We keep losing car-body jobs because we have nothing that can lift a whole side panel in its gripper, or a heavy spot-welding gun, and carry it across the line. I want a floor-mounted six-axis robot arm for that. It takes 300 kg on the tool flange, reaches at least 2.7 m from the swivel axis to the wrist centre, and works all the way round with no dead sector. The three big axes should do at least 75 deg/s and the wrist axes 90, and it should come back to a point within 0.5 mm. The buyers are car plants and line builders who lay the bids side by side, so aim for a factory cost under 45,000 dollars without the cabinet, at about 200 arms a year.

The arm, sockets included, has to stand on floor plates already in the lines, 1,100 by 900 mm, and the maintenance cranes allow 3,000 kg. Tools bolt on to ISO 9409-1-200-6-M12. Our existing cabinet has six 200 V three-phase servo drives and 24 V brake outputs, and its cables must unplug at the arm. Weld spatter flies round the tool, so cables there don't last. If the control is lost at full speed and load, mechanical stops must end the travel of each of the three big axes. Routine service mustn't mean unplugging the harness.

We have the usual machine-builder's shop: laser and press brake, welding, lathes, mills, hobbing, round grinding, a paint line and assembly bays, but no gear-flank grinder. Foundries for iron, steel and light metal, forges, heat treaters, platers, moulders and the bearing and drive makers all deliver to us.

The designer's answer:

**1. What the arm has to hold**

300 kg weighs 2.94 kN. The flange face lies 1,740 + 265 = 2,005 mm from the elbow, so the load alone puts 5.9 kN m on the elbow. Elbow housing, forearm and wrist come to about 470 kg. With the load they put 770 × 9.81 × 1.02 = 7.7 kN m on the shoulder when the lower arm lies forward, and the arm's own weight raises that to about 9.2 kN m. Holding torque and stiffness therefore set most sizes.

**2. A short lower arm and a long forearm**

The shoulder stands 300 mm ahead of the swivel axis and 850 mm above the floor. The lower arm is 1,020 mm long; the forearm is 1,740 mm, set 200 mm above the elbow. With the elbow opened to 155 degrees the wrist centre reaches 3,038 mm. Two equal links of 1,380 mm would reach about as far, but would raise the 7.7 kN m at the shoulder to 10.4.

**3. The elbow is driven from the shoulder**

A motor and reducer at the elbow would weigh about 115 kg and add 1.15 kN m to the shoulder. Instead, a second drive at the shoulder turns a 560 mm crank, and a rod carries its motion to the elbow's tail. The parallelogram may not fold flat, so the elbow works from 25 to 155 degrees. At those ends the rod's lever is only 560 × sin 25° = 237 mm, so the 7.7 kN m that load and wrist put on the elbow pull on the rod with 32 kN, and the forearm's weight adds to that. Pairs of taper roller bearings, shimmed to a light preload, take this without play: even the drive's peak of 16 kN m pulls with 68 kN, about half the static rating of an eye's two bearings.

**4. A counterweight for the elbow, gas for the shoulder**

Load and wrist alone ask 7.7 kN m of the elbow drive, above its rated 6.4. A cast-steel counterweight on the crank's rear brings the worst case to 5.98 kN m.

The same answer fails at the shoulder. Taking off 7.6 kN m with a weight 0.7 m behind the axis needs 1,100 kg, which breaks the 3,000 kg limit. Two nitrogen springs weigh about 96 kg together. They pull 11 to 14.5 kN each between the elbow pin and lugs 270 mm above the shoulder: 2 × 14.1 kN × 0.269 m = 7.6 kN m with the arm forward. About 1.6 kN m is left.

**5. No motor and no cable near the spatter**

Three 12.5 kg motors at the wrist would add 0.64 kN m to an elbow with 0.42 to spare, and their cables would lie in the spatter. They sit behind the elbow instead and drive three nested shafts through the forearm.

- The outer shaft, 60 mm, drives a hollow reducer at the forearm's front, so the long tube itself doesn't roll.
- The middle shaft, 40 mm, drives the bend reducer through a mitre pair.
- The inner shaft, 20 mm, reaches the flange reducer through mitre and spur gears.

The price is coupled wrist motion, which the controller must correct.

**6. A hollow swivel that turns a full half turn each way**

A crossed-roller ring, 754 mm across, carries the tilting load. Its motor stands off centre, because one on the axis would block the cables; they rise through an 80 mm bore.

A fixed stop would cost a dead sector as wide as stop and dog together. So the frame's dog pushes a steel slide, which moves 58 mm before a crush tube meets its end wall, and the stop closes at 181.8 degrees. The load alone brings ½ × 300 × 3.3² × 1.48² = 3.6 kJ at full reach; with arm and motor I estimate 6.7 kJ. A tube folds at about 100 kN over 68 mm, 6.8 kJ.

**7. Six drives from two motor sizes**

Cycloidal reducers give high ratios with little play. One motor size for the big axes and one for the wrist keep purchasing and spares cheap.

| Axis | Motor × ratio | Rated / peak, N m | Worst holding load, 300 kg at the flange |
|---|---|---|---|
| 1 | 37.5 N m × 173 | 4,900 / 12,250 | none |
| 2 | 37.5 × 201 | 6,400 / 16,000 | 1,570 after the gas springs |
| 3 | 37.5 × 201 | 6,400 / 16,000 | 5,980 |
| 4 | 14.3 × 118 | 1,400 / 3,600 | 780 plus the wrist's own |
| 5 | 14.3 × 118 | 1,350 / 3,500 | 780 plus the wrist's own |
| 6 | 14.3 × 98 | 880 / 2,200 | none if centred |

Rated torque is 0.63 to 0.85 of motor × ratio, for losses and the reducers' limits.

The bolted joints hold by friction. At axis 5, 13 M10 screws hold 13 × 38 kN × 0.15 × 62 mm = 4.6 kN m, against a 3.5 kN m peak. Axis 4 is tighter: 8 M12 screws hold 8 × 55 kN × 0.15 × 60 mm = 4.0 kN m, against 3.6. That margin hangs on the friction, so a slip test must confirm it before release, or dowels must be added.

**8. Making it for the price**

- **Main links:** sand-cast ductile iron. At 200 a year a pattern pays, and hollow boxes with bosses come in one piece. Welded steel would need many plates, jigs and a stress relief. An aluminium forearm of the same section would bend more than twice as far. Castings get draft, even walls (20 mm in the lower arm) and machined seats.
- **Forearm stress:** load and wrist put about 6.2 kN m on the tube 400 mm from the elbow; at 194 mm outside and 163 inside that is 17 MPa, so stiffness governs.
- **Spur gears:** 42CrMo4, tempered first, finish-hobbed on the ground bore, then gas-nitrided outside. Quenching after cutting would distort teeth that we can't grind, and buying ground gears works against the price. Flanks see about 900 MPa at peak by hand estimate; nitrided steel should stand 1,000. That is close, so the flanks must be calculated to ISO 6336 before release.
- **Pins, sleeves and flanges:** turned; the seat of the large ball bearing at the bend axis is also ground.
- **Covers and plates:** mostly laser-cut.
- **Bought:** motors with brakes and absolute encoders, reducers, slewing ring, gas springs, mitre gears, bearings, seals and connectors.

**9. Cables that twist in one place and hang in two**

Three power sockets and one signal socket sit on the base's rear plate. Fourteen leads pass through the swivel. Eight go on to the elbow, clamped on both sides of shoulder and elbow, with slack loops between. The encoders' backup cells sit on their own hatch with a 300 mm service loop.

**10. Order of assembly**

1. Swivel reducer, slewing ring and stop go on the base; the frame is lowered on and bolted from below.
2. Lower arm and crank, joined on their bearing, are hoisted between the cheeks; reducers, motor plates and motors follow from each side.
3. Elbow housing, rod and counterweight.
4. Forearm, outer shaft and roll reducer.
5. The wrist body is bolted on while a straight driver still reaches its flange; the rest of the wrist is built on to it.
6. Rear gears, gear case and wrist motors.
7. Gas springs, harness, covers, grease and encoder zeros.

**11. Check against the brief**

- **300 kg:** met as a holding load with its centre at the flange face; fast moves with it are to be tested. The elbow is the tight axis: its spare 420 N m allows the load's centre 0.14 m ahead of the face. Tools that reach further must weigh less.
- **Reach 2.7 m:** met, 3,038 mm.
- **No dead sector:** met, 180 degrees each way.
- **Speed:** met, 85 deg/s on the big axes and 105 to 180 on the wrist, but only on the motors' short-time rating. The fastest of them then turn at just under their 3,000 rpm, and the elbow's worst lift takes 5.98 × 1.48 = 8.9 kW before losses, of 14.8 for a second.
- **0.5 mm repeatability:** to be tested.
- **Floor plate:** met, about 950 × 790 mm over the sockets; the mating plugs lie beyond that.
- **3,000 kg:** met, 2,685 kg.
- **Tool face:** met for threads, pilot and pin hole. The rim misses the standard: it is 234 mm across, not 250, so a tool has to centre on the pilot and not on the rim. The buyers must be asked whether any tool needs the rim; if so, the flange must be widened.
- **Cabinet:** met for voltage, number of drives, brake outputs and plugs. Whether its drives give 32 A rated and 80 A for a second for each big motor, 17 and 42 A for each wrist motor, and read the encoders, and whether each brake output gives up to 1.1 A, is to be checked.
- **Spatter:** met for the arm's own cables, which end at the elbow. The tool's lines run outside, where bare ones would burn, so a spatter-proof hose comes with the arm: 4 m of silicone-coated glass cloth, 80 mm wide, closed along its length by press studs. It can be renewed by itself, with the lines in place. Straps hold it on the pad under the forearm. Whole turns of axes 4 and 6 would wind it up by two turns and tear it, so the controller limits both to half a turn each way. The elbow's sockets face the rear, so the hose then needs about 290 mm to turn forward, 1,030 mm past the gear case to the pad and, once round at 200 mm from the axis and past the fully bent wrist, √(1,700² + 1,260²) = 2,120 mm to the tool, 3.44 m in all. Hose and lines count towards the 300 kg. How long the hose lasts is to be tested.
- **Mechanical stops:** axis 1 to be crash-tested, with little margin by hand estimate and none if the motor still pushes; the slide is renewed afterwards. That last case misses the target, so the crush tubes must be sized for the motor's peak push as well, and the slide and its seat in the base for the higher force. Axes 2 and 3 miss the target: their buffers are too small for a full-speed runaway. Shock absorbers sized for that energy, with the motors still pushing, must replace them, on new seats in the castings; their stroke costs some degrees of range, but not the 2.7 m of reach. The new stops of all three axes are to be crash-tested before release.
- **Service:** met for cells and grease, with the harness left plugged in.
- **Cost:** not costed, so the 45,000 dollars aren't shown. Iron castings, two motor sizes and unground gears serve it, but the parts list must be priced from quotes for 200 a year before release.

One more danger: the controller must limit the crank's angle as well as the elbow's. If it fails to at speed, the crank can overrun its buffers and the counterweight strike the base. The crank's absorbers must therefore end its travel short of the base without the controller's help. None of these changes to the stops is in the model yet: it still has the old crush tubes, slide and seat on axis 1 and the small buffers on axes 2 and 3, the crank's included. Its axis 4 can also still make a whole turn each way, as only the controller holds it to half a turn. The tool's hose and its straps aren't in the model either.

design.py (build123d, millimetres) builds the pieces and their assembly, and ends with product, the parts list, where each made piece names the folder of its shop programs. Its other words: bodies: what moves as one, the first standing still; joins: how the copies of a body hold; joints: a tree, each at 0 in the pose drawn; stops: copies that meet at the end of a range; loops: pins that close a linkage; couples: gears, screws, belts and cables; followers: pushed along until they touch; cables: drawn only; order: each copy with the way it comes from, and how far; show: about six seconds of the product at work; stands: false if it is held, hung or bolted down; mounted: what a wall, door or bench holds; pushed: stays until it is moved on; yearly: how many are made in a year; spec: the ratings, loads, sizes and flows of such a product; drives: what moves each axis; tools: tool points with their payload; tolerances: datums, sizes and fits that matter, by piece. Part 1 of 5:

FILE: design.py
"""Six-axis handling robot, 300 kg payload, with a parallelogram elbow drive, a counterweight and two gas balancers."""
import math
from collections import defaultdict, namedtuple
from functools import cache, partial

from build123d import *


# ---------------------------------------------------------------- axes and pose
SHOULDER_X, SHOULDER_Z = 300, 850  # axes 2 and 3
ARM_LENGTH = 1020  # axis 2 to the elbow, and the rear rod
CRANK_LENGTH = 560  # crank and elbow tail
FOREARM_RISE = 200  # elbow to axis 4
FOREARM_LENGTH = 1740  # elbow to the wrist centre
FLANGE_REACH = 265  # wrist centre to the tool face
LEAN, DROOP = 27, 3.5  # lower arm back from upright, forearm down from level
ANCHOR_RISE, BALANCER_Y = 270, 242  # balancer pins above axis 2, and out from the middle
DRAFT = 1.5
LEAD_IN = 0.8
SLIP = 0.02  # off the radius of every spigot and sliding seat
GRIP = 0.01  # the interference of a bearing ring, on the radius; half of it on the 20 mm shafts, twice for taper roller cups
# Ball bearings are sealed and have C3 clearance. One ring of each is pressed; the other slides in an H7 bore or on a g6 seat.
# Cap screws are class 12.9. On the reducers they are tightened to 15, 37, 73, 128 and 318 N m (M6 to M16), which gives an M10 38 kN
# Every screw goes in with medium-strength thread lock; the short ones in the rod pins and the shafts' ends depend on it
GASKET, SHIM = 0.5, 1
SQUEEZE = 0.2  # of an O-ring's cord
FOLD_LIMIT = 65  # the controller keeps lower arm and crank, and with them the elbow, so near to square: 25 to 155 degrees
FOLD = FOLD_LIMIT + 0.5  # where the buffers stop them
BACK_STOP, BUFFER_D, BUFFER = 45.5, 40, 30  # where the lower arm meets its rear buffer; the size of all buffers
FRAME_INDEX, ARM_INDEX, CRANK_INDEX = 227, 210, 223  # the pads for the index plates of axes 2 and 3, from the axis
CLIP_BAND, CLIP_TAB = 2.5, 34  # a loop clamp: its band and cushion, and its screw so far beside its middle that a straight driver passes
CLIP_BORES = {"Loop clamp": 29, "Power clamp": 36, "Signal clamp": 25}  # they squeeze bundles that close up to 30.2, 36.9 and 26.4

X, Y, Z = Vector(1, 0, 0), Vector(0, 1, 0), Vector(0, 0, 1)
SIDES = (-1, 1)
WORLD = Location()
SHOULDER = Pos(SHOULDER_X, 0, SHOULDER_Z)
ARM = SHOULDER * Rot(0, -LEAN, 0)
CRANK = SHOULDER * Rot(0, DROOP, 0)
ROD = CRANK * Pos(-CRANK_LENGTH, 0, 0) * Rot(0, -LEAN - DROOP, 0)
ELBOW = ARM * Pos(0, 0, ARM_LENGTH) * Rot(0, LEAN + DROOP, 0)
FOREARM = ELBOW * Pos(0, 0, FOREARM_RISE)
WRIST = FOREARM * Pos(FOREARM_LENGTH, 0, 0)

# ---------------------------------------------------------------- features that many pieces share
PITCH = {3: 0.5, 4: 0.7, 5: 0.8, 6: 1, 8: 1.25, 10: 1.5, 12: 1.75, 16: 2, 20: 2.5, 24: 3}
CLEAR = {3: 3.4, 4: 4.5, 5: 5.5, 6: 6.6, 8: 9, 10: 11, 12: 13.5, 16: 17.5, 20: 22, 24: 26}
SINK = {6: 11, 8: 15, 10: 18, 12: 20}  # counterbores for ISO 4762 heads
Holes = namedtuple("Holes", "plane spots d depth tap pitch thread sink", defaults=(0, 0, 0, 0))
Seat = namedtuple("Seat", "plane steps")  # a stepped bore: (diameter, depth) from the mouth inward
Key = namedtuple("Key", "width height length sunk")  # DIN 6885 A
Gear = namedtuple("Gear", "module teeth start end")


def facing(origin, way):
    """The plane at origin that looks along way."""
    return Plane(origin, x_dir=Y if abs(way.X) > 0.5 else X, z_dir=way)


def at_x(x, way=1, y=0, z=0):
    return facing((x, y, z), X * way)


def at_y(side, y, x=0, z=0):
    return facing((x, side * y, z), Y * side)


def at_z(z, way=1, x=0, y=0):
    return facing((x, y, z), Z * way)


def polar(radius, angle):
    return radius * math.cos(math.radians(angle)), radius * math.sin(math.radians(angle))


def radial(radius, angle, height, about=Plane.XY):
    """The plane that looks outward from a point on a cylinder round that plane's normal."""
    inner, outer = (about.from_local_coords((*polar(r, angle), height)) for r in (0, radius))
    return Plane(outer, x_dir=about.z_dir, z_dir=outer - inner)


def tilted(plane, angle):
    """The plane, turned about y."""
    return Plane(Rot(0, angle, 0) * plane.location)


def circle_of(count, pcd, first=0, skip=()):
    return [polar(pcd / 2, first + 360 * k / count) for k in range(count) if k not in skip]


def corners(length, width):
    return [(i * length / 2, j * width / 2) for i in SIDES for j in SIDES]


def oblong(x0, x1, y0, y1, radius=0):
    return [(x0, y0, radius), (x1, y0, radius), (x1, y1, radius), (x0, y1, radius)]


def both_halves(points):
    """An outline that is symmetric about its first axis, from its upper half."""
    return [*points, *((p[0], -p[1], *p[2:]) for p in reversed(points) if p[1])]


def grown(points, by):
    """An anticlockwise outline, moved outward all round."""
    spots, moved = [Vector(*p[:2]) for p in points], []
    for k, (spot, point) in enumerate(zip(spots, points)):
        before, after = (spot - spots[k - 1]).normalized().cross(Z), (spots[(k + 1) % len(spots)] - spot).normalized().cross(Z)
        new = spot + (before + after) * (by / (1 + before.dot(after)))
        moved.append((new.X, new.Y, *(max(radius + math.copysign(1, before.cross(after).Z) * by, 5) for radius in point[2:])))
    return moved


def corner_ends(points, rounded):
    """For each point (u, v, size): where its radius or chamfer starts, the middle of the radius, and where it ends."""
    spots = [Vector(*p[:2]) for p in points]
    for k, (spot, point) in enumerate(zip(spots, points)):
        size = point[2] if len(point) > 2 else 0
        back, ahead = (spots[k - 1] - spot).normalized(), (spots[(k + 1) % len(spots)] - spot).normalized()
        half = math.radians(back.get_angle(ahead)) / 2
        run = size / math.tan(half) if rounded and size else size
        middle = spot + (back + ahead).normalized() * (size / math.sin(half) - size) if rounded and size else None
        yield spot + back * run, middle, spot + ahead * run


def outline(points, plane=Plane.XY, rounded=True):
    """A face through points (u, v) or (u, v, corner radius) that looks along the plane's normal."""
    if sum(a[0] * b[1] - a[1] * b[0] for a, b in zip(points, points[1:] + points[:1])) < 0:
        points = points[::-1]
    ends, edges = list(corner_ends(points, rounded)), []
    for (start, middle, end), following in zip(ends, ends[1:] + ends[:1]):
        if (end - start).length > 1e-6:
            edges.append(Edge.make_line(start, end) if middle is None else Edge.make_three_point_arc(start, middle, end))
        if (following[0] - end).length > 1e-6:
            edges.append(Edge.make_line(end, following[0]))
    return plane * Face(Wire(edges))


def disc(diameter, plane):
    return Face(Wire.make_circle(diameter / 2, plane))


def spin(points, plane=Plane.XY, mode=Mode.ADD, rounded=False):
    """Revolves the half section (radius, height) or (radius, height, chamfer) about the plane's normal."""
    section = outline(points, Plane(plane.origin, x_dir=plane.x_dir, z_dir=-plane.y_dir), rounded)
    revolve(section, Axis(plane.origin, plane.z_dir), mode=mode)


def plug(diameter, plane, length, mode=Mode.ADD, taper=0):
    extrude(disc(diameter, plane), length, mode=mode, taper=taper)


def girth(height, back, front, half, radius, faceted):
    """One section of a sculpted casting: a rounded oblong whose front and back lean away from the parting at y = 0."""
    ridge = half * math.tan(math.radians(2 * DRAFT))
    points = both_halves([(front + ridge, 0), (front, half, radius), (back, half, radius), (back - ridge, 0)])
    if faceted:
        points = [(point.X, point.Y) for corner in corner_ends(points, True) for point in (corner[:1] if corner[1] is None else corner)]
    return outline(points, at_z(height))


def sculpt(rows, wall=0, faceted=False):
    """Lofts rows of (height, back, front, half width, corner radius); with a wall, the room inside them."""
    sections = []
    for k, row in enumerate(rows):
        below, above = rows[max(k - 1, 0)], rows[min(k + 1, len(rows) - 1)]
        back, front = (wall * math.hypot(1, (above[i] - below[i]) / (above[0] - below[0])) for i in (1, 2))
        sections.append(girth(row[0], row[1] + back, row[2] - front, row[3] - wall, max(row[4] - wall, 10), faceted))
    loft(sections, ruled=faceted)


def clearance(plane, spots, screw, depth, sink=0):
    return Holes(plane, spots, CLEAR[screw], depth, sink=(SINK[screw], sink) if sink else 0)


def tapped(plane, spots, screw, thread, through=0, pitch=0):
    pitch = pitch or PITCH[screw]
    return Holes(plane, spots, round(screw - pitch, 1), through or thread + math.ceil(2 * pitch), screw, pitch, thread)


def port(plane, depth, spots=((0, 0),)):
    """A grease way, tapped M10 x 1 for a nipple or a plug."""
    return tapped(plane, spots, 10, min(12, depth), depth, pitch=1)


def buffer_hole(plane):
    return tapped(plane, [(0, 0)], 10, 31)


def clip_hole(plane):
    return tapped(plane, [(CLIP_TAB, 0)], 6, 12)


def clip_rise(name):
    return CLIP_BORES[name] / 2 + CLIP_BAND


def master_hole(plane):
    """Reamed 6 H7. At the zero of a wrist axis a gauge with two pins enters one such hole on each side of the joint."""
    return Holes(plane, [(0, 0)], 6, 12)


def ring_groove(spigot, cord, start):
    """An O-ring's groove in a spigot: from, to, floor radius."""
    return start, start + 1.4 * cord, spigot / 2 - (1 - SQUEEZE) * cord


def face_groove(inner, cord):
    """An O-ring's groove in the underside of a flange at z = 0."""
    spin(oblong(inner / 2 - 0.5, inner / 2 + cord + 0.5, 0, (1 - SQUEEZE) * cord), mode=Mode.SUBTRACT)


def index_pad(radius, side, start, end, centre=(0, 0)):
    """A drafted pad in front of the shoulder's axis, between two distances from the middle; radius is where its face would meet y = 0."""
    front = radius - start * math.tan(math.radians(DRAFT))
    extrude(outline(both_halves([(front, 26), (front - 100, 105)]), at_y(side, start, *centre)), end - start, taper=DRAFT)


def index_seat(radius, side, y):
    """Where an index plate lies on such a pad. The plates of frame and link line up when the arm is upright, or the crank level."""
    out, across = polar(1, DRAFT)
    return Plane((radius - y * across / out, side * y, 0), x_dir=Z, z_dir=(out, side * across, 0))


def stepped(steps, lead=0):
    """The solid that a stepped hole takes out, with its mouth at the origin."""
    points, top = [(0, 0)], 0
    for diameter, depth in steps:
        points += [(diameter / 2 + lead, -top), (diameter / 2, -top - lead)] if lead else [(diameter / 2, -top)]
        points += [(diameter / 2, -depth)]
        top = depth
    return Solid.revolve(outline(points + [(0, -top)], Plane.XZ), 360, Axis.Z)


def drill(*rows):
    tools = []
    for row in rows:
        steps = [row.sink] if row.sink else [(row.tap, row.thread)] if row.tap else []
        steps += [(row.d, row.depth)] if not steps or row.depth > steps[0][1] else []
        tools += [stepped(steps).moved(row.plane.location * Pos(*spot)) for spot in row.spots]
    if tools:
        add(tools, mode=Mode.SUBTRACT)


def bore(*seats):
    if seats:
        add([stepped(seat.steps, LEAD_IN).moved(seat.plane.location) for seat in seats], mode=Mode.SUBTRACT)


def machined(outer, room, seats, holes):
    """A casting: its skin, less its cored room, its seats and its holes."""
    with BuildPart() as part:
        add(outer)
        if room:
            add(room, mode=Mode.SUBTRACT)
        bore(*seats)
        drill(*holes)
    return part.part


# ---------------------------------------------------------------- base
FOOT, FOOT_TOP, FOOT_CORNER = 782, 48, 45
FOOT_WEB, CORNER_PAD, DRUM_BLEND = 40, 570, 20  # the foot between its corner pads; where their slanted edges would meet the axes; the drum's blend into it
CENTRE_MARKS = [(FOOT / 2 - 1.5, 0), (0, FOOT / 2 - 1.5), (0, 1.5 - FOOT / 2)]  # beads on the foot's edges, to line the robot up by
SOLE, SOLE_PAD = 4, 175  # the foot stands on four machined pads
DRUM_D, DRUM_TOP, DRUM_BORE = 754, 205, 680
WEB_BOTTOM, WEB_TOP, REDUCER_SEAT = 112, 154, 160  # the web that carries the axis 1 reducer
BOX_REAR, BOX_HALF, BOX_TOP, BOX_WALL = -497, 210, 315, 22
BOX_WINDOW, BOX_WINDOW_Z, BOX_CEILING = (344, 196), 130, 228
EYE_SPOTS = corners(696, 696)
LEVEL_SPOTS = [(350, -268), (268, 350), (-350, 268), (-268, -350)]
ANCHOR_SPOTS = [(x, -y) for x, y in LEVEL_SPOTS]  # for the M24 floor bolts
SPOT_FACE, SPOT_DEPTH = 56, 2
RING_OUTER_BOLTS, RING_INNER_BOLTS = circle_of(24, 718), circle_of(18, 590, 10)
SWIVEL_CASE_BOLTS = circle_of(16, 484)
CONNECTOR_FACE = at_x(BOX_REAR, -1, z=BOX_WINDOW_Z)
CONNECTOR_SCREWS = [(y, z) for y in (-183, 0, 183) for z in (-109, 109)]
DRAIN_ANGLE, DRAIN_Z, SWIVEL_FLANGE = -94, 182, 260
DRAIN = radial(DRUM_D / 2 + 1, DRAIN_ANGLE, DRAIN_Z)
EARTH_SEAT = Plane((-458, -BOX_HALF - 8 + 187 * math.tan(math.radians(DRAFT)), SOLE + 187), x_dir=X, z_dir=(0, *polar(1, 180 - DRAFT)))
EARTH_INSIDE = at_z(WEB_BOTTOM, -1, *polar(260, 220))
GUARD_POST, GUARD_SPOTS = 55, [polar(radius, 180 + side * 20) for radius in (240, 320) for side in SIDES]
# The frame's dog takes a slide along a shelf on the connector box, so that the stop of axis 1 closes 1.8 degrees beyond half a turn each way.
# An overrun then folds up one of the slide's two tubes against the shelf's end, at about 100 kN over 68. With the keel's friction that takes 7.7 kJ;
# arm, load and motor bring 6.7 kJ at full reach and 85 deg/s. The slide is renewed after a crash
STOP_TRAVEL, STOP_NOSE, STOP_HALF, STOP_PLAY = 58, -354, 22, 0.5
CRUSH_D, CRUSH_WALL, CRUSH_LENGTH, CRUSH_X = 45, 3.5, 104, -418
# Slide, keeper and screw heads stay under the box's top, so that the counterweight passes while the buffers of axis 3 give
SHELF, SHELF_HALF, STOP_TOP = 264, STOP_HALF + CRUSH_LENGTH + STOP_TRAVEL, BOX_TOP
KEEPER_SEAT, KEEPER_HALF = BOX_TOP - 10, 165
KEEL_REAR, KEEL_FRONT, KEEL_HALF, KEEL_BOTTOM, KEEL_TOP = -476, -450, 48, 246, KEEPER_SEAT - 2
STEP_FRONT = KEEL_FRONT + 2  # the keeper's step runs on past the thin ends of the nose's fillets
SHELF_RIM = oblong(KEEL_REAR - STOP_PLAY, -330, -SHELF_HALF, SHELF_HALF, 10)
KEEL_GROOVE, KEEL_FLOOR = oblong(KEEL_REAR - STOP_PLAY, KEEL_FRONT + STOP_PLAY, -SHELF_HALF, SHELF_HALF, 10), KEEL_BOTTOM - 1
KEEPER_REBATE = oblong(BOX_REAR - 15, KEEL_FRONT, -KEEPER_HALF - 2, KEEPER_HALF + 2, 10)
KEEPER_SCREWS = [(-486, y) for y in (-150, -50, 50, 150)]
BASE_SEATS = [Seat(at_z(DRUM_TOP), [(DRUM_BORE, 8)]), Seat(at_z(REDUCER_SEAT), [(440, 52)])]
BASE_SPOTS = Holes(at_z(FOOT_TOP), EYE_SPOTS + ANCHOR_SPOTS, SPOT_FACE, SPOT_DEPTH)
BASE_HOLES = [
    clearance(at_z(FOOT_TOP), ANCHOR_SPOTS, 24, FOOT_TOP),
    tapped(at_z(FOOT_TOP), EYE_SPOTS, 24, FOOT_TOP, FOOT_TOP),
    tapped(at_z(FOOT_TOP), LEVEL_SPOTS, 20, FOOT_TOP, FOOT_TOP),
    Holes(DRAIN, [(0, 0)], 14, 46),
    tapped(at_z(DRUM_TOP), RING_OUTER_BOLTS, 12, 25),
    tapped(at_z(REDUCER_SEAT), SWIVEL_CASE_BOLTS, 12, 25),
    Holes(at_z(WEB_TOP), RING_INNER_BOLTS, 24, WEB_TOP - WEB_BOTTOM),  # the way for a driver from below
    tapped(CONNECTOR_FACE, CONNECTOR_SCREWS, 6, 13),
    tapped(at_z(KEEPER_SEAT), KEEPER_SCREWS, 6, 15),
    *[tapped(plane, [(0, 0)], 8, 14) for plane in (EARTH_SEAT, EARTH_INSIDE)],
    tapped(at_z(WEB_BOTTOM, -1), GUARD_SPOTS, 6, 13),
]


@cache
def base_outer():
    slope, rim = math.tan(math.radians(DRAFT)), outline(oblong(-FOOT / 2, FOOT / 2, -FOOT / 2, FOOT / 2, FOOT_CORNER), at_z(SOLE))
    with BuildPart() as part:
        extrude(rim, FOOT_TOP - SOLE, taper=DRAFT)
        fillet(part.faces().sort_by(Axis.Z)[-1].edges(), 3)
        extrude(outline(circle_of(4, 2 * CORNER_PAD), at_z(FOOT_WEB)), FOOT_TOP - FOOT_WEB, taper=-20, mode=Mode.SUBTRACT)
        with BuildPart() as drum:
            foot = DRUM_D / 2 + (DRUM_TOP - FOOT_TOP) * slope
            spin([(0, SOLE), (foot + DRUM_BLEND + 1, SOLE), (foot + DRUM_BLEND + 1, FOOT_WEB - 0.5), (foot, FOOT_WEB - 0.5, DRUM_BLEND), (DRUM_D / 2, DRUM_TOP),
                  (0, DRUM_TOP)], rounded=True)
            extrude(rim, DRUM_TOP, taper=DRAFT, mode=Mode.INTERSECT)
        for spot in CENTRE_MARKS:
            plug(8, at_z(SOLE, 1, *spot), FOOT_WEB - SOLE, taper=DRAFT)
        with BuildPart() as box:
            extrude(outline(oblong(BOX_REAR - 12, -280, -BOX_HALF - 8, BOX_HALF + 8, 28), at_z(SOLE)), BOX_TOP - SOLE, taper=DRAFT)
            fillet(box.faces().sort_by(Axis.Z)[-1].edges(), 8)
            spin([(0, DRUM_TOP - 10), (DRUM_D / 2 + 9, DRUM_TOP - 10), (DRUM_D / 2 + 20, BOX_TOP + 1), (0, BOX_TOP + 1)], mode=Mode.SUBTRACT)
            split(bisect_by=CONNECTOR_FACE, keep=Keep.BOTTOM)
        for x, y in corners(FOOT - SOLE_PAD - 8, FOOT - SOLE_PAD - 8):
            extrude(outline(oblong(-SOLE_PAD / 2, SOLE_PAD / 2, -SOLE_PAD / 2, SOLE_PAD / 2, FOOT_CORNER), at_z(SOLE, -1, x, y)), SOLE, taper=10)
    return part.part


@cache
def base_room():
    with BuildPart() as part:
        spin([(0, -30), (346, -30), (346, WEB_BOTTOM, 14), (214, WEB_BOTTOM), (214, REDUCER_SEAT), (264, REDUCER_SEAT), (270, WEB_TOP),
              (336, WEB_TOP, 8), (336, DRUM_TOP + 30), (0, DRUM_TOP + 30)], rounded=True)
        with BuildPart() as box:
            extrude(outline(oblong(BOX_REAR + BOX_WALL, -300, BOX_WALL - BOX_HALF, BOX_HALF - BOX_WALL, 12), at_z(-30)), BOX_CEILING + 30)
            spin([(0, -30), (372, -30), (372, 166, 10), (408, 174, 10), (408, BOX_TOP), (0, BOX_TOP)], mode=Mode.SUBTRACT, rounded=True)
        extrude(outline(oblong(-110, 110, -30, 96, 14), at_x(-430)), 120)
        extrude(outline(oblong(-BOX_WINDOW[0] / 2, BOX_WINDOW[0] / 2, -BOX_WINDOW[1] / 2, BOX_WINDOW[1] / 2, 8), CONNECTOR_FACE), 30, both=True)
    return part.part


def make_base():
    with BuildPart() as part:
        add(machined(base_outer(), base_room(), BASE_SEATS, [BASE_SPOTS, *BASE_HOLES]))
        for rim, floor in ((SHELF_RIM, SHELF), (KEEL_GROOVE, KEEL_FLOOR), (KEEPER_REBATE, KEEPER_SEAT)):
            extrude(outline(rim, at_z(floor)), BOX_TOP - floor, mode=Mode.SUBTRACT)
    return part.part


SLIDE_RIM = both_halves([(STOP_NOSE, STOP_HALF, 3), (KEEL_FRONT, STOP_HALF, 6), (KEEL_FRONT, KEEL_HALF, 3), (KEEL_REAR, KEEL_HALF, 3)])


def make_stop_slide():
    with BuildPart() as part:
        extrude(outline(SLIDE_RIM, at_z(KEEL_BOTTOM)), STOP_TOP - KEEL_BOTTOM)
        for step in (oblong(KEEL_FRONT, STOP_NOSE, KEEL_BOTTOM, SHELF), oblong(KEEL_REAR, STEP_FRONT, KEEL_TOP, STOP_TOP)):
            extrude(outline(step, at_y(-1, 0)), KEEL_HALF, both=True, mode=Mode.SUBTRACT)
    return part.part


def make_crush_tube():
    with BuildPart() as part:
        spin(oblong(CRUSH_D / 2 - CRUSH_WALL, CRUSH_D / 2, 0, CRUSH_LENGTH))
    return part.part


# ---------------------------------------------------------------- swivel frame
FRAME_BOTTOM, FRAME_FLOOR, CARRIER_TOP = 266, 312, 272
SKIRT = [(0, FRAME_BOTTOM), (340, FRAME_BOTTOM), (340, 322, 30), (378, 350, 20), (378, 390, 8), (0, 412)]
SKIRT_ROOM = [(0, FRAME_FLOOR), (312, FRAME_FLOOR, 6), (312, 334), (346, 358), (346, 368, 2), (0, 384)]
CHEEK_IN, CHEEK_OUT, CHEEK_TOP, FRAME_WALL = 148, 285, 1062, 27
FRAME_ROWS = [(376, -292, 328, 291, 168), (460, -278, 376, 290, 126), (552, -238, 426, 288, 76), (655, -152, 472, 286, 48), (756, -56, 501, CHEEK_OUT, 38),
              (850, 36, 513, CHEEK_OUT, 34), (930, 98, 504, CHEEK_OUT, 32), (1000, 142, 473, CHEEK_OUT, 30), (1072, 180, 416, CHEEK_OUT, 30)]
NOTCH_Z = 655  # the top of the front wall
THROAT = [(-420, FRAME_FLOOR), (290, FRAME_FLOOR), (306, 385), (350, 460), (402, 552, 60), (422, 600, 30), (422, NOTCH_Z), (560, NOTCH_Z), (560, 1210),
          (-420, 1210)]
RECESS_D, CASE_SEAT, CASE_PILOT = 400, 205, 328
SHOULDER_CASE_BOLTS = circle_of(24, 356, 7.5)
SIDE_BOX_X, SIDE_BOX_Z, SIDE_BOX_OUT, SIDE_BOX = 109, 528, 345, (198, 142)
SIDE_BOX_FOOT = [(-86, -132), (142, -132), (118, 72), (-86, 72)]  # its front and underside slope into the cheek
SIDE_WINDOW, SIDE_SCREWS = (146, 92), corners(170, 114)
RATING_X, RATING_Z, RATING_SCREWS = 457, 488, corners(176, 140)
LUG_D, LUG_FACE = 104, 190
ANCHOR_SCREWS = circle_of(4, 78, 45)
SWIVEL_MOTOR_X, SWIVEL_MOTOR_Z = 170, 322
MAIN_MOTOR, MAIN_PILOT, MAIN_SCREWS = 220, 200, circle_of(4, 235, 45)
SWIVEL_CARRIER_BOLTS = circle_of(16, 350, skip=(15, 0, 1))
CABLE_TUBE_D, CABLE_TUBE_WAY = 90, 90.4  # the tube floats in the frame on its O-ring
FRONT_BUFFERS = [at_z(NOTCH_Z + rise, 1, 452, y) for y, rise in ((40, 4), (-104, 7))]  # the lower arm meets both at 80.7 degrees
# The front buffers lie close to axis 2; steel cores make them stop the lower arm before the balancers are drawn right out
CORE_D, CORE_HEIGHT = 36, 25
BACK_BUFFER = at_x(422, -1, 112, 630)
DOG_TIP, DOG_HALF = 386, 24
DOG = [(300, 278), (DOG_TIP, 278, 4), (DOG_TIP, 380, 4), (300, 380)]
FRAME_CLIP = at_y(-1, -CHEEK_IN, -28, 620)
CHEEK_TAPS, REAR_PAD_FACE, REAR_PAD_TAP = [(94, 193), (124, 172)], 278, (-205, 422)  # for the user's equipment
ZERO_PIN_SPOTS = [(-70, -355), (-70, 355)]
LEAD_FACE = 9
LEAD_HOLES = [(-319, SIDE_BOX_Z + 16), (-319, SIDE_BOX_Z - 14)]  # y and z of the motor leads in the side box
SWIVEL_NIPPLE, GREASE_ANGLE, GREASE_RADIUS, GREASE_WAY = (-20, 100), -6, 303, 44
RING_NIPPLE = radial(340, GREASE_ANGLE, 294)
FRAME_UNDER = Seat(at_z(FRAME_BOTTOM, -1), [(540, CARRIER_TOP - FRAME_BOTTOM), (CABLE_TUBE_WAY, FRAME_FLOOR - FRAME_BOTTOM + 2)])
FRAME_MOTOR_SEAT = Seat(at_z(SWIVEL_MOTOR_Z, 1, SWIVEL_MOTOR_X), [(MAIN_PILOT, 7), (72, SWIVEL_MOTOR_Z - CARRIER_TOP + 2)])
FRAME_CASE_SEATS = [Seat(at_y(side, CASE_SEAT + 4, SHOULDER_X, SHOULDER_Z), [(388, 4), (CASE_PILOT, CASE_SEAT + 6 - CHEEK_IN)]) for side in SIDES]
FRAME_PIN_SEATS = [Seat(at_y(side, LUG_FACE, SHOULDER_X, SHOULDER_Z + ANCHOR_RISE), [(40, 25)]) for side in SIDES]
FRAME_ZERO_PINS = Holes(at_z(400), ZERO_PIN_SPOTS, 8, 80)  # in line with two holes in the slewing ring at the zero of axis 1
FRAME_RING_BOLTS = tapped(at_z(FRAME_BOTTOM, -1), RING_INNER_BOLTS, 12, 28)
FRAME_CASE_BOLTS = [tapped(at_y(side, CASE_SEAT, SHOULDER_X, SHOULDER_Z), SHOULDER_CASE_BOLTS, 12, 28) for side in SIDES]
FRAME_HOLES = [
    tapped(at_z(CARRIER_TOP, -1), SWIVEL_CARRIER_BOLTS, 16, 28),
    tapped(FRAME_MOTOR_SEAT.plane, MAIN_SCREWS, 12, 22),
    port(at_z(FRAME_FLOOR), FRAME_FLOOR - CARRIER_TOP, [SWIVEL_NIPPLE]),
    port(RING_NIPPLE, GREASE_WAY),
    Holes(at_z(FRAME_BOTTOM, -1), [polar(GREASE_RADIUS, -GREASE_ANGLE)], 5, 28),
    *[buffer_hole(plane) for plane in (*FRONT_BUFFERS, BACK_BUFFER)],
    clip_hole(FRAME_CLIP),
    tapped(at_x(RATING_X, z=RATING_Z), RATING_SCREWS, 5, 12),
    *[tapped(seat.plane, ANCHOR_SCREWS, 10, 26) for seat in FRAME_PIN_SEATS],
    *[tapped(at_y(side, SIDE_BOX_OUT, SIDE_BOX_X, SIDE_BOX_Z), SIDE_SCREWS, 6, 13) for side in SIDES],
    *[tapped(at_y(side, CHEEK_OUT, SHOULDER_X, SHOULDER_Z + z), [(-x, 0), (x, 0)], 10, 16) for side in SIDES for x, z in CHEEK_TAPS],
    Holes(radial(350, GREASE_ANGLE, 317), [(0, 0)], 8, 20),
    *[tapped(at_y(side, REAR_PAD_FACE, *REAR_PAD_TAP), [(0, 0)], 10, 14) for side in SIDES],
    Holes(at_x(4, -1), [(side * y, -z) for y, z in LEAD_HOLES for side in SIDES], 20, 40),
]


@cache
def frame_outer():
    with BuildPart() as part:
        sculpt(FRAME_ROWS)
        extrude(outline([(-400, CHEEK_TOP - 3), (0, CHEEK_TOP + 7), (400, CHEEK_TOP - 3), (400, 1200), (-400, 1200)], at_x(0)), 600, mode=Mode.SUBTRACT)
        spin(SKIRT, rounded=True)
        with BuildPart() as near:
            anchor = SHOULDER_Z + ANCHOR_RISE
            extrude(outline([(215, 1040), (385, 1040), (345, anchor + 60, 46), (255, anchor + 60, 46)], at_y(-1, 0)), LUG_FACE - 5, taper=DRAFT)
            plug(LUG_D, at_y(-1, LUG_FACE - 8, SHOULDER_X, anchor), 8, taper=DRAFT)
            length, height = SIDE_BOX
            extrude(outline(oblong(-length / 2 - 3, length / 2 + 3, -height / 2 - 3, height / 2 + 3, 12),
                            at_y(-1, SIDE_BOX_OUT - 95, SIDE_BOX_X, SIDE_BOX_Z)), 95, taper=2)
            extrude(outline([(300, 396), (RATING_X + 9, 402, 6), (RATING_X + 9, 574, 6), (300, 574)], at_y(-1, 0)), 102, taper=DRAFT)
            extrude(outline([(-308, 380, 8), (-130, 380), (-130, 466), (-308, 460, 8)], at_y(-1, 170)), REAR_PAD_FACE - 170, taper=DRAFT)
            loft([outline(SIDE_BOX_FOOT, at_y(-1, CHEEK_OUT - 14, SIDE_BOX_X, SIDE_BOX_Z)),
                  outline(oblong(20 - length / 2, length / 2 - 2, 2 - height / 2, height / 2 - 2), at_y(-1, SIDE_BOX_OUT - 2, SIDE_BOX_X, SIDE_BOX_Z))], ruled=True)
            extrude(outline(DOG, at_y(-1, 0)), DOG_HALF, taper=DRAFT)
            index_pad(FRAME_INDEX, -1, 0, CHEEK_IN + 22, (SHOULDER_X, SHOULDER_Z))
            mirror(about=Plane.XZ)
    return part.part


@cache
def frame_room():
    with BuildPart() as part:
        sculpt(FRAME_ROWS[:6], FRAME_WALL, faceted=True)
        plug(RECESS_D + 2 * FRAME_WALL - 6, at_y(1, -400, SHOULDER_X, SHOULDER_Z), 800, Mode.SUBTRACT)
        extrude(outline(oblong(-400, 600, 790, 900), at_y(-1, 0)), 400, both=True, mode=Mode.SUBTRACT)
        spin(SKIRT_ROOM)
        extrude(outline(oblong(-170, 210, -250, 250, 60), at_z(350)), 50)
        extrude(outline(oblong(-400, 600, 200, 900), at_y(-1, 0)), CHEEK_IN + FRAME_WALL, both=True, mode=Mode.SUBTRACT)
        with BuildPart() as middle:
            spin(SKIRT_ROOM)
            extrude(outline(oblong(-500, 600, 200, 900), at_y(-1, 0)), CHEEK_IN, both=True, mode=Mode.INTERSECT)
            extrude(outline(THROAT, at_y(-1, 0)), CHEEK_IN, both=True)
            extrude(outline(oblong(300, RATING_X - 24, 428, 550, 10), at_y(-1, 0)), 72, both=True)
            pad = MAIN_MOTOR / 2 + 2
            extrude(outline(oblong(-pad, pad, -pad, pad, 16), at_z(FRAME_FLOOR, 1, SWIVEL_MOTOR_X)), SWIVEL_MOTOR_Z - FRAME_FLOOR, mode=Mode.SUBTRACT)
            for plane in FRONT_BUFFERS:
                plug(BUFFER_D + 4, plane, -10, Mode.SUBTRACT)
        extrude(outline(oblong(-70, 215, 340, 580, 30), at_y(-1, 0)), CHEEK_IN + FRAME_WALL + 10, both=True)
        length, height = SIDE_WINDOW
        for side in SIDES:
            extrude(outline(oblong(-length / 2, length / 2, -height / 2, height / 2, 16), at_y(side, 220, SIDE_BOX_X, SIDE_BOX_Z)), SIDE_BOX_OUT - 190)
            spin([(0, CASE_SEAT + 4), (RECESS_D / 2, CASE_SEAT + 4, 2), (RECESS_D / 2, CHEEK_OUT + 40), (0, CHEEK_OUT + 40)],
                 at_y(side, 0, SHOULDER_X, SHOULDER_Z))
        extrude(outline(oblong(-112, 112, -96, 96), at_x(RATING_X, z=RATING_Z)), 40)
    return part.part


def make_swivel_frame():
    with BuildPart() as part:
        add(machined(frame_outer(), frame_room(), [FRAME_UNDER, FRAME_MOTOR_SEAT, *FRAME_CASE_SEATS, *FRAME_PIN_SEATS],
                     [FRAME_ZERO_PINS, FRAME_RING_BOLTS, *FRAME_CASE_BOLTS, *FRAME_HOLES]))
        spin([(0, 0), (4.5, 0), (0, -2.7)], RING_NIPPLE.offset(-GREASE_WAY), Mode.SUBTRACT)  # the drill's point
    return part.part


# ---------------------------------------------------------------- motor plate, from its seat on the reducer outward
PLATE_Y, PLATE_D, PLATE_RIM, PLATE_BOSS_D, PLATE_BOSS, PLATE_TOP = 235, 390, 23, 320, 45, 60
PLATE_SINK = 12
PLATE_INSIDE = Seat(at_z(0, -1), [(CASE_PILOT, 9)])  # with room for an O-ring on the reducer's spigot
PLATE_OUTSIDE = Seat(at_z(PLATE_TOP), [(MAIN_PILOT, 7), (80, 22), (66, 30)])  # with room for an O-ring under the motor's spigot
PLATE_NIPPLE, PLATE_TAPS = (-35, 124), [polar(142, angle) for angle in (65, 85)]
PLATE_HOLES = [
    clearance(at_z(PLATE_RIM), SHOULDER_CASE_BOLTS, 12, PLATE_RIM, PLATE_SINK),
    tapped(at_z(PLATE_TOP), MAIN_SCREWS, 12, 18),
    port(at_z(PLATE_BOSS), 16, [PLATE_NIPPLE]),
    tapped(at_z(PLATE_BOSS), PLATE_TAPS, 6, 7),
]


@cache
def motor_plate_outer():
    with BuildPart() as part:
        spin([(0, 0), (PLATE_D / 2, 0), (PLATE_D / 2 - 0.7, PLATE_RIM, 2), (PLATE_BOSS_D / 2 + 1, PLATE_RIM, 3), (PLATE_BOSS_D / 2, PLATE_BOSS, 5),
              (0, PLATE_BOSS)], rounded=True)
        pad = MAIN_MOTOR / 2 + 5
        extrude(outline(oblong(-pad, pad, -pad, pad, 34), at_z(PLATE_BOSS)), PLATE_TOP - PLATE_BOSS, taper=4)
    return part.part


@cache
def motor_plate_room():
    with BuildPart() as part:
        spin([(0, -20), (140, -20), (137, 32, 5), (0, 32)], rounded=True)
    return part.part


def make_motor_plate():
    return machined(motor_plate_outer(), motor_plate_room(), [PLATE_INSIDE, PLATE_OUTSIDE], PLATE_HOLES)


# ---------------------------------------------------------------- lower arm: z runs from axis 2 to the elbow
ARM_HALF, ARM_WALL, HUB_D, HUB_NECK_D, HUB_STEP = 140, 20, 370, 320, 85
ARM_ROWS = [(20, -140, 192, ARM_HALF, 22), (180, -90, 165, ARM_HALF, 22), (345, -52, 144, ARM_HALF, 22), (520, -50, 125, ARM_HALF, 22),
            (690, -56, 112, ARM_HALF, 22), (860, -66, 98, ARM_HALF, 22), (ARM_LENGTH, -74, 74, ARM_HALF, 22)]
PRONG_IN, PRONG_FACE, PRONG_D, ELBOW_SWEEP = 100, 145, 162, 104
SCOOP_FRONT, SCOOP_RIDGE, SCOOP_REAR, TAIL_WAY = (125, 711), (12, 884), (-62, 728), 24  # the floor of the fork, sunk at the rear for the tail
CRANK_WAY = [(16, 100), (16, 190), (-76, 330), (-260, 330), (-260, 0)]  # where the crank's neck passes the near half
INDEX_IN = 126  # the crank's index pad lies beyond this, in a groove of the arm
CARRIER_D, CARRIER_Y, CARRIER_BOLTS = 288, 135, circle_of(12, 230)
HUB_BEARING, HUB_BEARING_Y = (160, 220, 28), -8  # 61932
ELBOW_PIN_D, ELBOW_PIN_SCREWS = 70, circle_of(6, 100, 30)
ARM_HUB_SEAT = Seat(at_y(1, ARM_HALF), [(CARRIER_D, ARM_HALF - CARRIER_Y)])
ARM_PIN_SEATS = [Seat(at_y(side, PRONG_FACE, z=ARM_LENGTH), [(ELBOW_PIN_D, PRONG_FACE - PRONG_IN + 2)]) for side in SIDES]
ARM_INLET, ARM_OUTLET = Plane((0, 42, 0), x_dir=Y, z_dir=(-0.8, 0, -1)), at_x(-20, -1, 60, 540)  # cable ways
HUB_CLIP = Plane(Y * (ARM_WALL + 4) + ARM_INLET.z_dir * 52, x_dir=ARM_INLET.y_dir, z_dir=Y)
ARM_CLIP = Plane((-62, 124, 660), x_dir=-Y, z_dir=-X)
ARM_LUG = [(92, -120), (92, -242, 6), (46, -250, 20), (-70, -150), (0, -100)]  # as it lies on the rear buffer
# The seats of the buffers that the crank's top and the underside of the elbow's tail meet
FOLD_BUFFERS = [tilted(at_z(56 + BUFFER, -1, -380, -74), FOLD),
                Plane(Pos(0, 0, ARM_LENGTH) * tilted(at_z(-60.5 - BUFFER, 1, -375, -74), -FOLD).location)]
# Grease goes in at the motor plate, through the reducer, and out by the hub behind it: between two of the carrier's bolts, to a plug in the rim
HUB_OUTLET, HUB_DRAIN_Y, ARM_DRAIN, CRANK_DRAIN = 130, 115, 165, -75  # radius, distance from the middle, and the two angles


def hub_drain(side, rim, angle):
    return [port(radial(rim, angle, HUB_DRAIN_Y, at_y(side, 0)), rim - HUB_OUTLET + 4),
            Holes(at_y(side, CARRIER_Y), [polar(HUB_OUTLET, angle)], 7, CARRIER_Y - HUB_DRAIN_Y - 2)]


ARM_DRAIN_HOLES, ARM_SIDE_TAP = hub_drain(1, HUB_D / 2, ARM_DRAIN), at_y(-1, ARM_HALF, 76, 684)
ARM_HOLES = [tapped(at_y(1, CARRIER_Y), CARRIER_BOLTS, 16, 32), *[tapped(seat.plane, ELBOW_PIN_SCREWS, 10, 21) for seat in ARM_PIN_SEATS],
             *map(buffer_hole, FOLD_BUFFERS), *map(clip_hole, (HUB_CLIP, ARM_CLIP)), *ARM_DRAIN_HOLES, tapped(ARM_SIDE_TAP, [(0, 0)], 8, 10)]


@cache
def arm_outer():
    with BuildPart() as part:
        sculpt(ARM_ROWS)
        with BuildPart() as prong:
            plug(PRONG_D, at_y(-1, 0, z=ARM_LENGTH), ARM_HALF + 1, taper=DRAFT)
            fillet(prong.faces().sort_by(Axis.Y)[0].edges(), 10)
            plug(130, at_y(-1, ARM_HALF - 4, z=ARM_LENGTH), PRONG_FACE - ARM_HALF + 4, taper=5)
            mirror(about=Plane.XZ)
        spin([(0, 0), (HUB_NECK_D / 2, 0, 3), (HUB_NECK_D / 2, HUB_STEP, 6), (HUB_D / 2, HUB_STEP, 6), (HUB_D / 2 - 1.5, ARM_HALF), (0, ARM_HALF)],
             at_y(1, 0), rounded=True)
        extrude(outline(ARM_LUG, tilted(at_y(-1, -HUB_STEP), BACK_STOP)), HUB_STEP - ARM_HALF + 2, taper=DRAFT)
        for plane in FOLD_BUFFERS:
            plug(BUFFER_D + 4, plane, -44)
        extrude(outline(oblong(-4, CLIP_TAB + 12, -14, 14, 5), ARM_CLIP), -16)
        index_pad(ARM_INDEX, 1, HUB_STEP + 1, ARM_HALF)
    return part.part


def scoop(wall):
    """The room between the prongs, grown by wall."""
    (x0, z0), (x1, z1), (x2, z2) = SCOOP_FRONT, SCOOP_RIDGE, SCOOP_REAR
    way, half = Vector(x1 - x0, 0, z1 - z0).normalized(), PRONG_IN + wall
    with BuildPart() as part:
        across = Plane(Vector(x0, 0, z0) - way * 120, x_dir=-Y, z_dir=way)
        extrude(outline([(-half, -wall, half - 5), (half, -wall, half - 5), (half, 330), (-half, 330)], across), 560)
        sunk = TAIL_WAY + 2.3 * wall
        extrude(outline([(2 * x2 - x1, 2 * z2 - z1 - sunk), (x1 + 38, z1 + 80 - sunk), (x1 + 38, 1130), (2 * x2 - x1, 1130)], at_y(-1, 0)), half, both=True)
        plug(2 * (ELBOW_SWEEP + wall), at_y(1, -half, z=ARM_LENGTH), 2 * half)
    return part.part


@cache
def arm_room():
    with BuildPart() as part:
        sculpt(ARM_ROWS[:6], ARM_WALL)
        add(scoop(ARM_WALL), mode=Mode.SUBTRACT)
        plug(HUB_D + 14 + 2 * ARM_WALL, at_y(1, -200), 200 + ARM_WALL, Mode.SUBTRACT)
        plug(2 * (CRANK_INDEX + 4 + ARM_WALL), at_y(-1, INDEX_IN - 3 - ARM_WALL), 100, Mode.SUBTRACT)
        extrude(outline(grown(CRANK_WAY, ARM_WALL), at_y(-1, -ARM_WALL)), 220, mode=Mode.SUBTRACT)
        plug(HUB_D - 30, at_y(1, HUB_STEP), 100, Mode.SUBTRACT)
        spin([(0, -70), (55, -70), (55, ARM_WALL + 4), (136, ARM_WALL + 4, 10), (136, HUB_STEP + 4, 10), (75, HUB_STEP + 4), (75, ARM_HALF + 40),
              (0, ARM_HALF + 40)], at_y(1, 0), rounded=True)
        add(scoop(0))
        plug(64, Plane((52, -30, 690), z_dir=Z), 190)
        extrude(outline(oblong(-28, 28, -60, 60, 24), ARM_INLET.offset(100)), 95)
        extrude(outline(oblong(-42, 42, -60, 60, 36), ARM_OUTLET), 70)
        inner, _, width = HUB_BEARING
        spin([(inner / 2, -200), (HUB_D / 2 + 7, -200), (HUB_D / 2 + 7, 0), (inner / 2, 0)], at_y(1, 0))
        extrude(outline([(-110, 60), *CRANK_WAY], at_y(-1, 0)), 200)
        plug(2 * (CRANK_INDEX + 4), at_y(-1, INDEX_IN - 3), 60)
        plug(inner + 2, at_y(1, -200), 200 + HUB_BEARING_Y - width)
        extrude(outline(oblong(-300, 300, -250, 80), at_y(-1, 0)), 200)
    return part.part


@cache
def arm_spigot():  # carries the bearing between arm and crank
    inner, _, width = HUB_BEARING
    with BuildPart() as part:
        spin([(55, 0), (inner / 2 + 8, 0), (inner / 2 + 8, HUB_BEARING_Y), (inner / 2 + GRIP, HUB_BEARING_Y),
              (inner / 2 + GRIP, HUB_BEARING_Y - width + LEAD_IN), (inner / 2 - LEAD_IN, HUB_BEARING_Y - width), (55, HUB_BEARING_Y - width)], at_y(1, 0))
    return part.part

def make_lower_arm():
    with BuildPart() as part:
        add(arm_outer())
        add(arm_room(), mode=Mode.SUBTRACT)
        add(arm_spigot())
        bore(ARM_HUB_SEAT, *ARM_PIN_SEATS)
        drill(*ARM_HOLES)
    return part.part


# ---------------------------------------------------------------- crank: -x runs from axis 3 to the rod
FORK_IN, FORK_OUT, FORK_FACE = 50, 98, 103  # the forks for the rod, on crank and elbow
ROD_PIN_D, ROD_PIN_SCREWS = 50, circle_of(4, 66, 45)
CRANK_END, CRANK_FLANGE, CRANK_FLANGE_HALF = -875, 38, 160
CRANK_PLAN = [(-120, -132), (-120, -22), (-285, -22, 40), (-318, 10, 60), (-425, FORK_OUT, 120), (-790, FORK_OUT, 40),
              (CRANK_END + CRANK_FLANGE + 4, FORK_OUT + 6, 4),
              (CRANK_END + CRANK_FLANGE + 4, CRANK_FLANGE_HALF, 8), (CRANK_END - 6, CRANK_FLANGE_HALF), (CRANK_END - 6, -CRANK_FLANGE_HALF),
              (CRANK_END + CRANK_FLANGE + 4, -CRANK_FLANGE_HALF, 8),
              (CRANK_END + CRANK_FLANGE + 4, -FORK_OUT - 6, 4), (-790, -FORK_OUT, 40), (-400, -FORK_OUT, 300), (-250, -132, 300)]
CRANK_SIDE = [(-100, -124), (-100, 104), (-280, 52, 200), (-620, 66, 150), (-835, 135, 20), (CRANK_END, 135), (CRANK_END, -20), (-835, -48),
              (-730, -122, 10), (-700, -122, 10), (-690, -132, 20), (-480, -132, 300), (-300, -100, 300)]
WEIGHT_BOLTS = [(y, z) for y in (-130, 130) for z in (26, 68, 110)]
SLING_D, CRANK_SLING = 40, (-456, -40)  # cored for slings and clamps
CRANK_LUG, CRANK_STOP = (-805, -712, 142), 35  # the buffers on the lug lie flat on the frame's floor when the crank is so far down
CRANK_PADS = [Plane((-775, side * 121, -76), x_dir=Y, z_dir=tilted(at_z(0, -1), CRANK_STOP).z_dir) for side in SIDES]
ROD_WAY = [(-480, -14), (-270, 80), (-480, 80)]  # the notch in the web that the rod enters at full reach
CRANK_HUB_SEAT = Seat(at_y(-1, ARM_HALF), [(CARRIER_D, ARM_HALF - CARRIER_Y)])
CRANK_BEARING_SEAT = Seat(at_y(1, HUB_BEARING_Y), [(HUB_BEARING[1] + 2 * SLIP, HUB_BEARING[2] + 2)])  # the outer ring floats
CRANK_PIN_SEATS = [Seat(at_y(side, FORK_FACE, -CRANK_LENGTH), [(ROD_PIN_D, FORK_FACE - FORK_IN + 2)]) for side in SIDES]
CRANK_HUB_D = 330
CRANK_DRAIN_HOLES = hub_drain(-1, CRANK_HUB_D / 2, CRANK_DRAIN)
CRANK_HOLES = [tapped(at_y(-1, CARRIER_Y), CARRIER_BOLTS, 16, 32, 42), *[tapped(seat.plane, ROD_PIN_SCREWS, 6, 15) for seat in CRANK_PIN_SEATS],
               clearance(at_x(CRANK_END + CRANK_FLANGE), WEIGHT_BOLTS, 20, CRANK_FLANGE), *map(buffer_hole, CRANK_PADS), *CRANK_DRAIN_HOLES]


@cache
def crank_outer():
    with BuildPart() as part:
        extrude(outline(CRANK_PLAN), 140, taper=1.2)
        mirror(about=Plane.XY)
        rear, front, half = CRANK_LUG
        for way, height, taper in ((-1, 140, 1.2), (1, 8, 30)):
            extrude(outline(oblong(rear, front, -half, half, 8), at_z(0, way)), height, taper=taper)
        extrude(outline(CRANK_SIDE, at_y(-1, 0)), 200, both=True, mode=Mode.INTERSECT)
        spin([(0, -ARM_HALF), (CRANK_HUB_D / 2, -ARM_HALF), (CRANK_HUB_D / 2, -66, 6), (HUB_D / 2, -62, 6), (HUB_D / 2, HUB_BEARING_Y), (0, HUB_BEARING_Y)],
             at_y(1, 0), rounded=True)
        index_pad(CRANK_INDEX, -1, INDEX_IN, ARM_HALF)
        for seat in CRANK_PIN_SEATS:
            plug(112, seat.plane.offset(-14), 14, taper=12)
    return part.part


@cache
def crank_room():
    with BuildPart() as part:
        extrude(outline([(-835, -FORK_IN, 20), (-400, -FORK_IN, 200), (-290, -96, 100), (-190, -102, 12), (-190, -54, 12), (-298, -54, 30),
                         (-440, FORK_IN, 80), (-835, FORK_IN, 20)]), 170, both=True)
        extrude(outline(oblong(-765, -700, -200, -72), at_y(-1, 0)), 100, both=True, mode=Mode.SUBTRACT)
        extrude(outline([(-800, 6), (CRANK_END - 30, 42), (CRANK_END - 30, 170), (-800, 170)], at_y(-1, 0)), FORK_IN - 8, both=True)
        spin([(0, -ARM_HALF - 40), (92, -ARM_HALF - 40), (92, -96), (135, -96, 10), (135, -56, 10), (100, -56), (100, 30), (0, 30)], at_y(1, 0),
             rounded=True)
        extrude(outline(ROD_WAY, at_y(-1, 0)), 36, both=True)
        extrude(outline(oblong(-792, -724, -62, -20, 14), at_y(-1, 0)), FORK_OUT - 4, both=True)  # keeps the wall even behind the lugs
        for plane in CRANK_PADS:
            extrude(outline(oblong(-BUFFER_D / 2 - 2, BUFFER_D / 2 + 2, -BUFFER_D, BUFFER_D, 4), plane), 20)
        plug(SLING_D, at_y(-1, 150, *CRANK_SLING), -300)
        for side in SIDES:
            extrude(outline(oblong(side * 109, side * 190, -80, 170), at_x(CRANK_END + CRANK_FLANGE)), 36)
    return part.part


def make_crank():
    return machined(crank_outer(), crank_room(), [CRANK_HUB_SEAT, CRANK_BEARING_SEAT, *CRANK_PIN_SEATS], CRANK_HOLES)


# ---------------------------------------------------------------- counterweight, in the crank's coordinates
WEIGHT_HALF, WEIGHT_FRONT, WEIGHT_REAR, WEIGHT_TOP, WEIGHT_PARTING = 420, -560, -1066, 148, 130
WEIGHT_PLAN = both_halves([(CRANK_END + 4, 178, 8), (-800, 324, 50), (WEIGHT_FRONT, 328, 16), (WEIGHT_FRONT, WEIGHT_HALF, 30), (-946, WEIGHT_HALF, 6),
                           (-952, WEIGHT_HALF - 34, 8),
                           (-990, WEIGHT_HALF - 34, 8), (-996, WEIGHT_HALF, 6), (WEIGHT_REAR, WEIGHT_HALF, 16)])
# The rear lip's sole rises to the back, to pass over the levers of the base sockets
WEIGHT_UNDERSIDE = [(-500, 0), (-600, -6, 150), (-745, -88, 8), (-800, -72), (-962, 42, 14), (-1048, -88, 5), (-1100, -66), (-1100, -200), (-500, -200)]
WEIGHT_NOTCH = [(-950, 34), (-997, 66, 14), (-1119, -108), (-1030, -108)]  # lets the rear lip pass the base's connector box
WEIGHT_SEAT = oblong(-CRANK_FLANGE_HALF - 6, CRANK_FLANGE_HALF + 6, -70, WEIGHT_TOP + 30)
WEIGHT_HOLES = [tapped(at_x(CRANK_END), WEIGHT_BOLTS, 20, 38),
                Holes(at_x(WEIGHT_REAR, -1), [(-230, -90), (230, -90)], 25, 240)]  # bolts, and two holes for lifting bars


@cache
def weight_outer():
    with BuildPart() as part:
        extrude(outline(WEIGHT_PLAN, at_z(WEIGHT_PARTING)), WEIGHT_TOP - WEIGHT_PARTING, taper=DRAFT)
        fillet(part.faces().sort_by(Axis.Z)[-1].edges(), 5)
        extrude(outline(WEIGHT_PLAN, at_z(WEIGHT_PARTING, -1)), 228, taper=1.1)
        extrude(outline(WEIGHT_UNDERSIDE, at_y(-1, 0)), 500, both=True, mode=Mode.SUBTRACT)
    return part.part


@cache
def weight_room():
    with BuildPart() as part:
        extrude(outline([(CRANK_END + 10, 26), (WEIGHT_REAR - 10, 108), (WEIGHT_REAR - 10, WEIGHT_TOP + 30), (CRANK_END + 10, WEIGHT_TOP + 30)],
                        at_y(-1, 0)), 44, both=True)  # the rod's way
        extrude(outline(WEIGHT_NOTCH, at_y(-1, 0)), 250, both=True)
    return part.part


def make_counterweight():
    with BuildPart() as part:
        add(machined(weight_outer(), weight_room(), [], WEIGHT_HOLES))
        extrude(outline(WEIGHT_SEAT, at_x(CRANK_END)), 50, mode=Mode.SUBTRACT)
    return part.part


# ---------------------------------------------------------------- rear rod: z runs from the crank to the elbow's tail
ROD_HALF, ROD_EYE_D, ROD_EYE_HALF, ROD_WIDTH, ROD_BOW = 29, 122, 45, 100, 36
ROD_BEARING, ROD_SHOULDER = (40, 80, 19.75), 14  # 30208
ROD_SEATS = [Seat(at_y(side, ROD_EYE_HALF, z=z), [(ROD_BEARING[1] - 4 * GRIP, ROD_EYE_HALF - ROD_SHOULDER)]) for side in SIDES for z in (0, ARM_LENGTH)]
ROD_PORTS = [port(at_x(-ROD_EYE_D / 2, -1, z=z), 28) for z in (0, ARM_LENGTH)]


@cache
def rod_outer():
    half = ROD_WIDTH / 2
    with BuildPart() as part:
        extrude(outline([(half - 4, 0), (half - ROD_BOW, ARM_LENGTH / 2, 900), (half - 4, ARM_LENGTH), (4 - half, ARM_LENGTH),
                         (-half - ROD_BOW, ARM_LENGTH / 2, 900), (4 - half, 0)], at_y(-1, 0)), ROD_HALF, taper=3)
        fillet([edge for edge in part.faces().sort_by(Axis.Y)[0].edges() if 1 < edge.center().Z < ARM_LENGTH - 1], 9)
        for z in (0, ARM_LENGTH):
            plug(ROD_EYE_D, at_y(-1, 0, z=z), ROD_EYE_HALF, taper=2)
        mirror(about=Plane.XZ)
    return part.part


@cache
def rod_room():
    with BuildPart() as part:
        for z in (0, ARM_LENGTH):
            plug(70, at_y(1, -ROD_EYE_HALF - 30, z=z), 2 * ROD_EYE_HALF + 60)
    return part.part


def make_rear_rod():
    return machined(rod_outer(), rod_room(), ROD_SEATS, ROD_PORTS)


# ---------------------------------------------------------------- elbow housing: x along the forearm, origin on the elbow axis
HOUSING_REAR, HOUSING_FRONT, LUG_HALF = -20, 88, 95
GEAR_BOX = [(0, -108), (171, -104, 18), (171, 34, 20), (116, 36, 14), (74, 78, 14), (74, 174, 18), (0, 177)]  # y and z about axis 4, one half
EARS = [(186, -76), (186, 12), (89, 98), (89, 150)]
GEAR_FLANGE = [GEAR_BOX[0], (164, -104.5, 18), (201, -90, 13), (201, -62, 13), (171, -59, 6), (171, -5, 6), (201, -2, 13), (201, 26, 13), (171, 34, 20),
               (116, 36, 14), (74, 78, 2), (104, 84, 13),
               (104, 112, 13), (74, 115, 6), (74, 133, 6), (104, 136, 13), (104, 164, 13), (74, 174, 18), GEAR_BOX[-1]]
HOUSING_SLING = (-190, -6)
TOP_PAD = (24, 78, 62, 186)  # from x to x, half width, height over axis 4
TAIL = [(-626, -64, 63), (-626, 64, 63), (-492, 66, 20), (-462, 90, 30), (84, 90), (84, -87, 80), (-30, -87, 100), (-150, -63, 200)]
HOUSING_NECK, NECK_RELIEF = oblong(HOUSING_REAR, 84, 60, 160), 12  # joins gear box and lug; a round groove behind it eases the corner
LUG_POCKET = oblong(-58, 58, -20, 48, 14)
MOTOR_CIRCLE = 105
MOTOR_ANGLE = {"roll": -20, "bend": 200, "twist": 90}  # about axis 4, from +y
MOTOR_SPOT = {name: polar(MOTOR_CIRCLE, angle) for name, angle in MOTOR_ANGLE.items()}
PINION_BEARING, DOWEL_SPOTS = (40, 62, 12), [(-150, 13), (150, 13)]  # 61908, and the gear case's dowels
TAIL_CLIP, ELBOW_NIPPLE = Plane((-250, LUG_HALF, 52), x_dir=-Z, z_dir=Y), at_x(-92, -1)
ELBOW_BEARING, ELBOW_SHOULDER = (60, 95, 23), 58  # 32012
TAPER_RINGS = {ELBOW_BEARING: (23, 17.5), ROD_BEARING: (18, 16)}  # widths of cone and cup to ISO 355
ROOT_D, ROOT_PILOT, ROOT_BOLTS = 272, 150, circle_of(8, 232, 22.5)
EAR_SCREWS, KEEL_SCREW = [(side * y, z) for y, z in EARS for side in SIDES], (0, -90)
ROLL_BEARING, ROLL_SEAL = (75, 105, 16), (75, 95, 10)  # 6915
HOUSING_ROOT_SEAT = Seat(at_x(HOUSING_FRONT, z=FOREARM_RISE), [(ROOT_PILOT, 10)])
HOUSING_GEAR_SEAT = Seat(at_x(HOUSING_REAR, -1, z=FOREARM_RISE), [ROLL_BEARING[1:], (ROLL_SEAL[1], 28), (82, 36)])
HOUSING_PINION_SEATS = [Seat(at_x(HOUSING_REAR, -1, y, FOREARM_RISE + z), [(PINION_BEARING[1], PINION_BEARING[2] + 2)])
                        for y, z in (MOTOR_SPOT["roll"], MOTOR_SPOT["bend"])]
HOUSING_DOWELS = Holes(HOUSING_GEAR_SEAT.plane, [(y, -z) for y, z in DOWEL_SPOTS], 8, 12)
HOUSING_PIVOT_SEATS = [Seat(at_y(side, LUG_HALF), [(ELBOW_BEARING[1] - 4 * GRIP, LUG_HALF - ELBOW_SHOULDER)]) for side in SIDES]
HOUSING_PIN_SEATS = [Seat(at_y(side, FORK_FACE, -CRANK_LENGTH), [(ROD_PIN_D, FORK_FACE - FORK_IN + 2)]) for side in SIDES]
HOUSING_EAR_HOLES = tapped(HOUSING_GEAR_SEAT.plane, [(y, -z) for y, z in EAR_SCREWS[:4]], 10, 20, 38)
HOUSING_HOLES = [tapped(HOUSING_ROOT_SEAT.plane, ROOT_BOLTS, 16, 27), HOUSING_EAR_HOLES,
                 tapped(HOUSING_GEAR_SEAT.plane, [(y, -z) for y, z in [*EAR_SCREWS[4:], KEEL_SCREW]], 10, 20),
                 *[tapped(seat.plane, ROD_PIN_SCREWS, 6, 15) for seat in HOUSING_PIN_SEATS], clip_hole(TAIL_CLIP), port(ELBOW_NIPPLE, 52)]


def left_and_right(half):
    return [*half, *((-p[0], *p[1:]) for p in half[-2:0:-1])]


def gear_box(x, grow=0, z=0, half=GEAR_BOX):
    """The outline of the gear box at x, grown all round."""
    return outline(grown(left_and_right(half), grow), at_x(x, z=z))
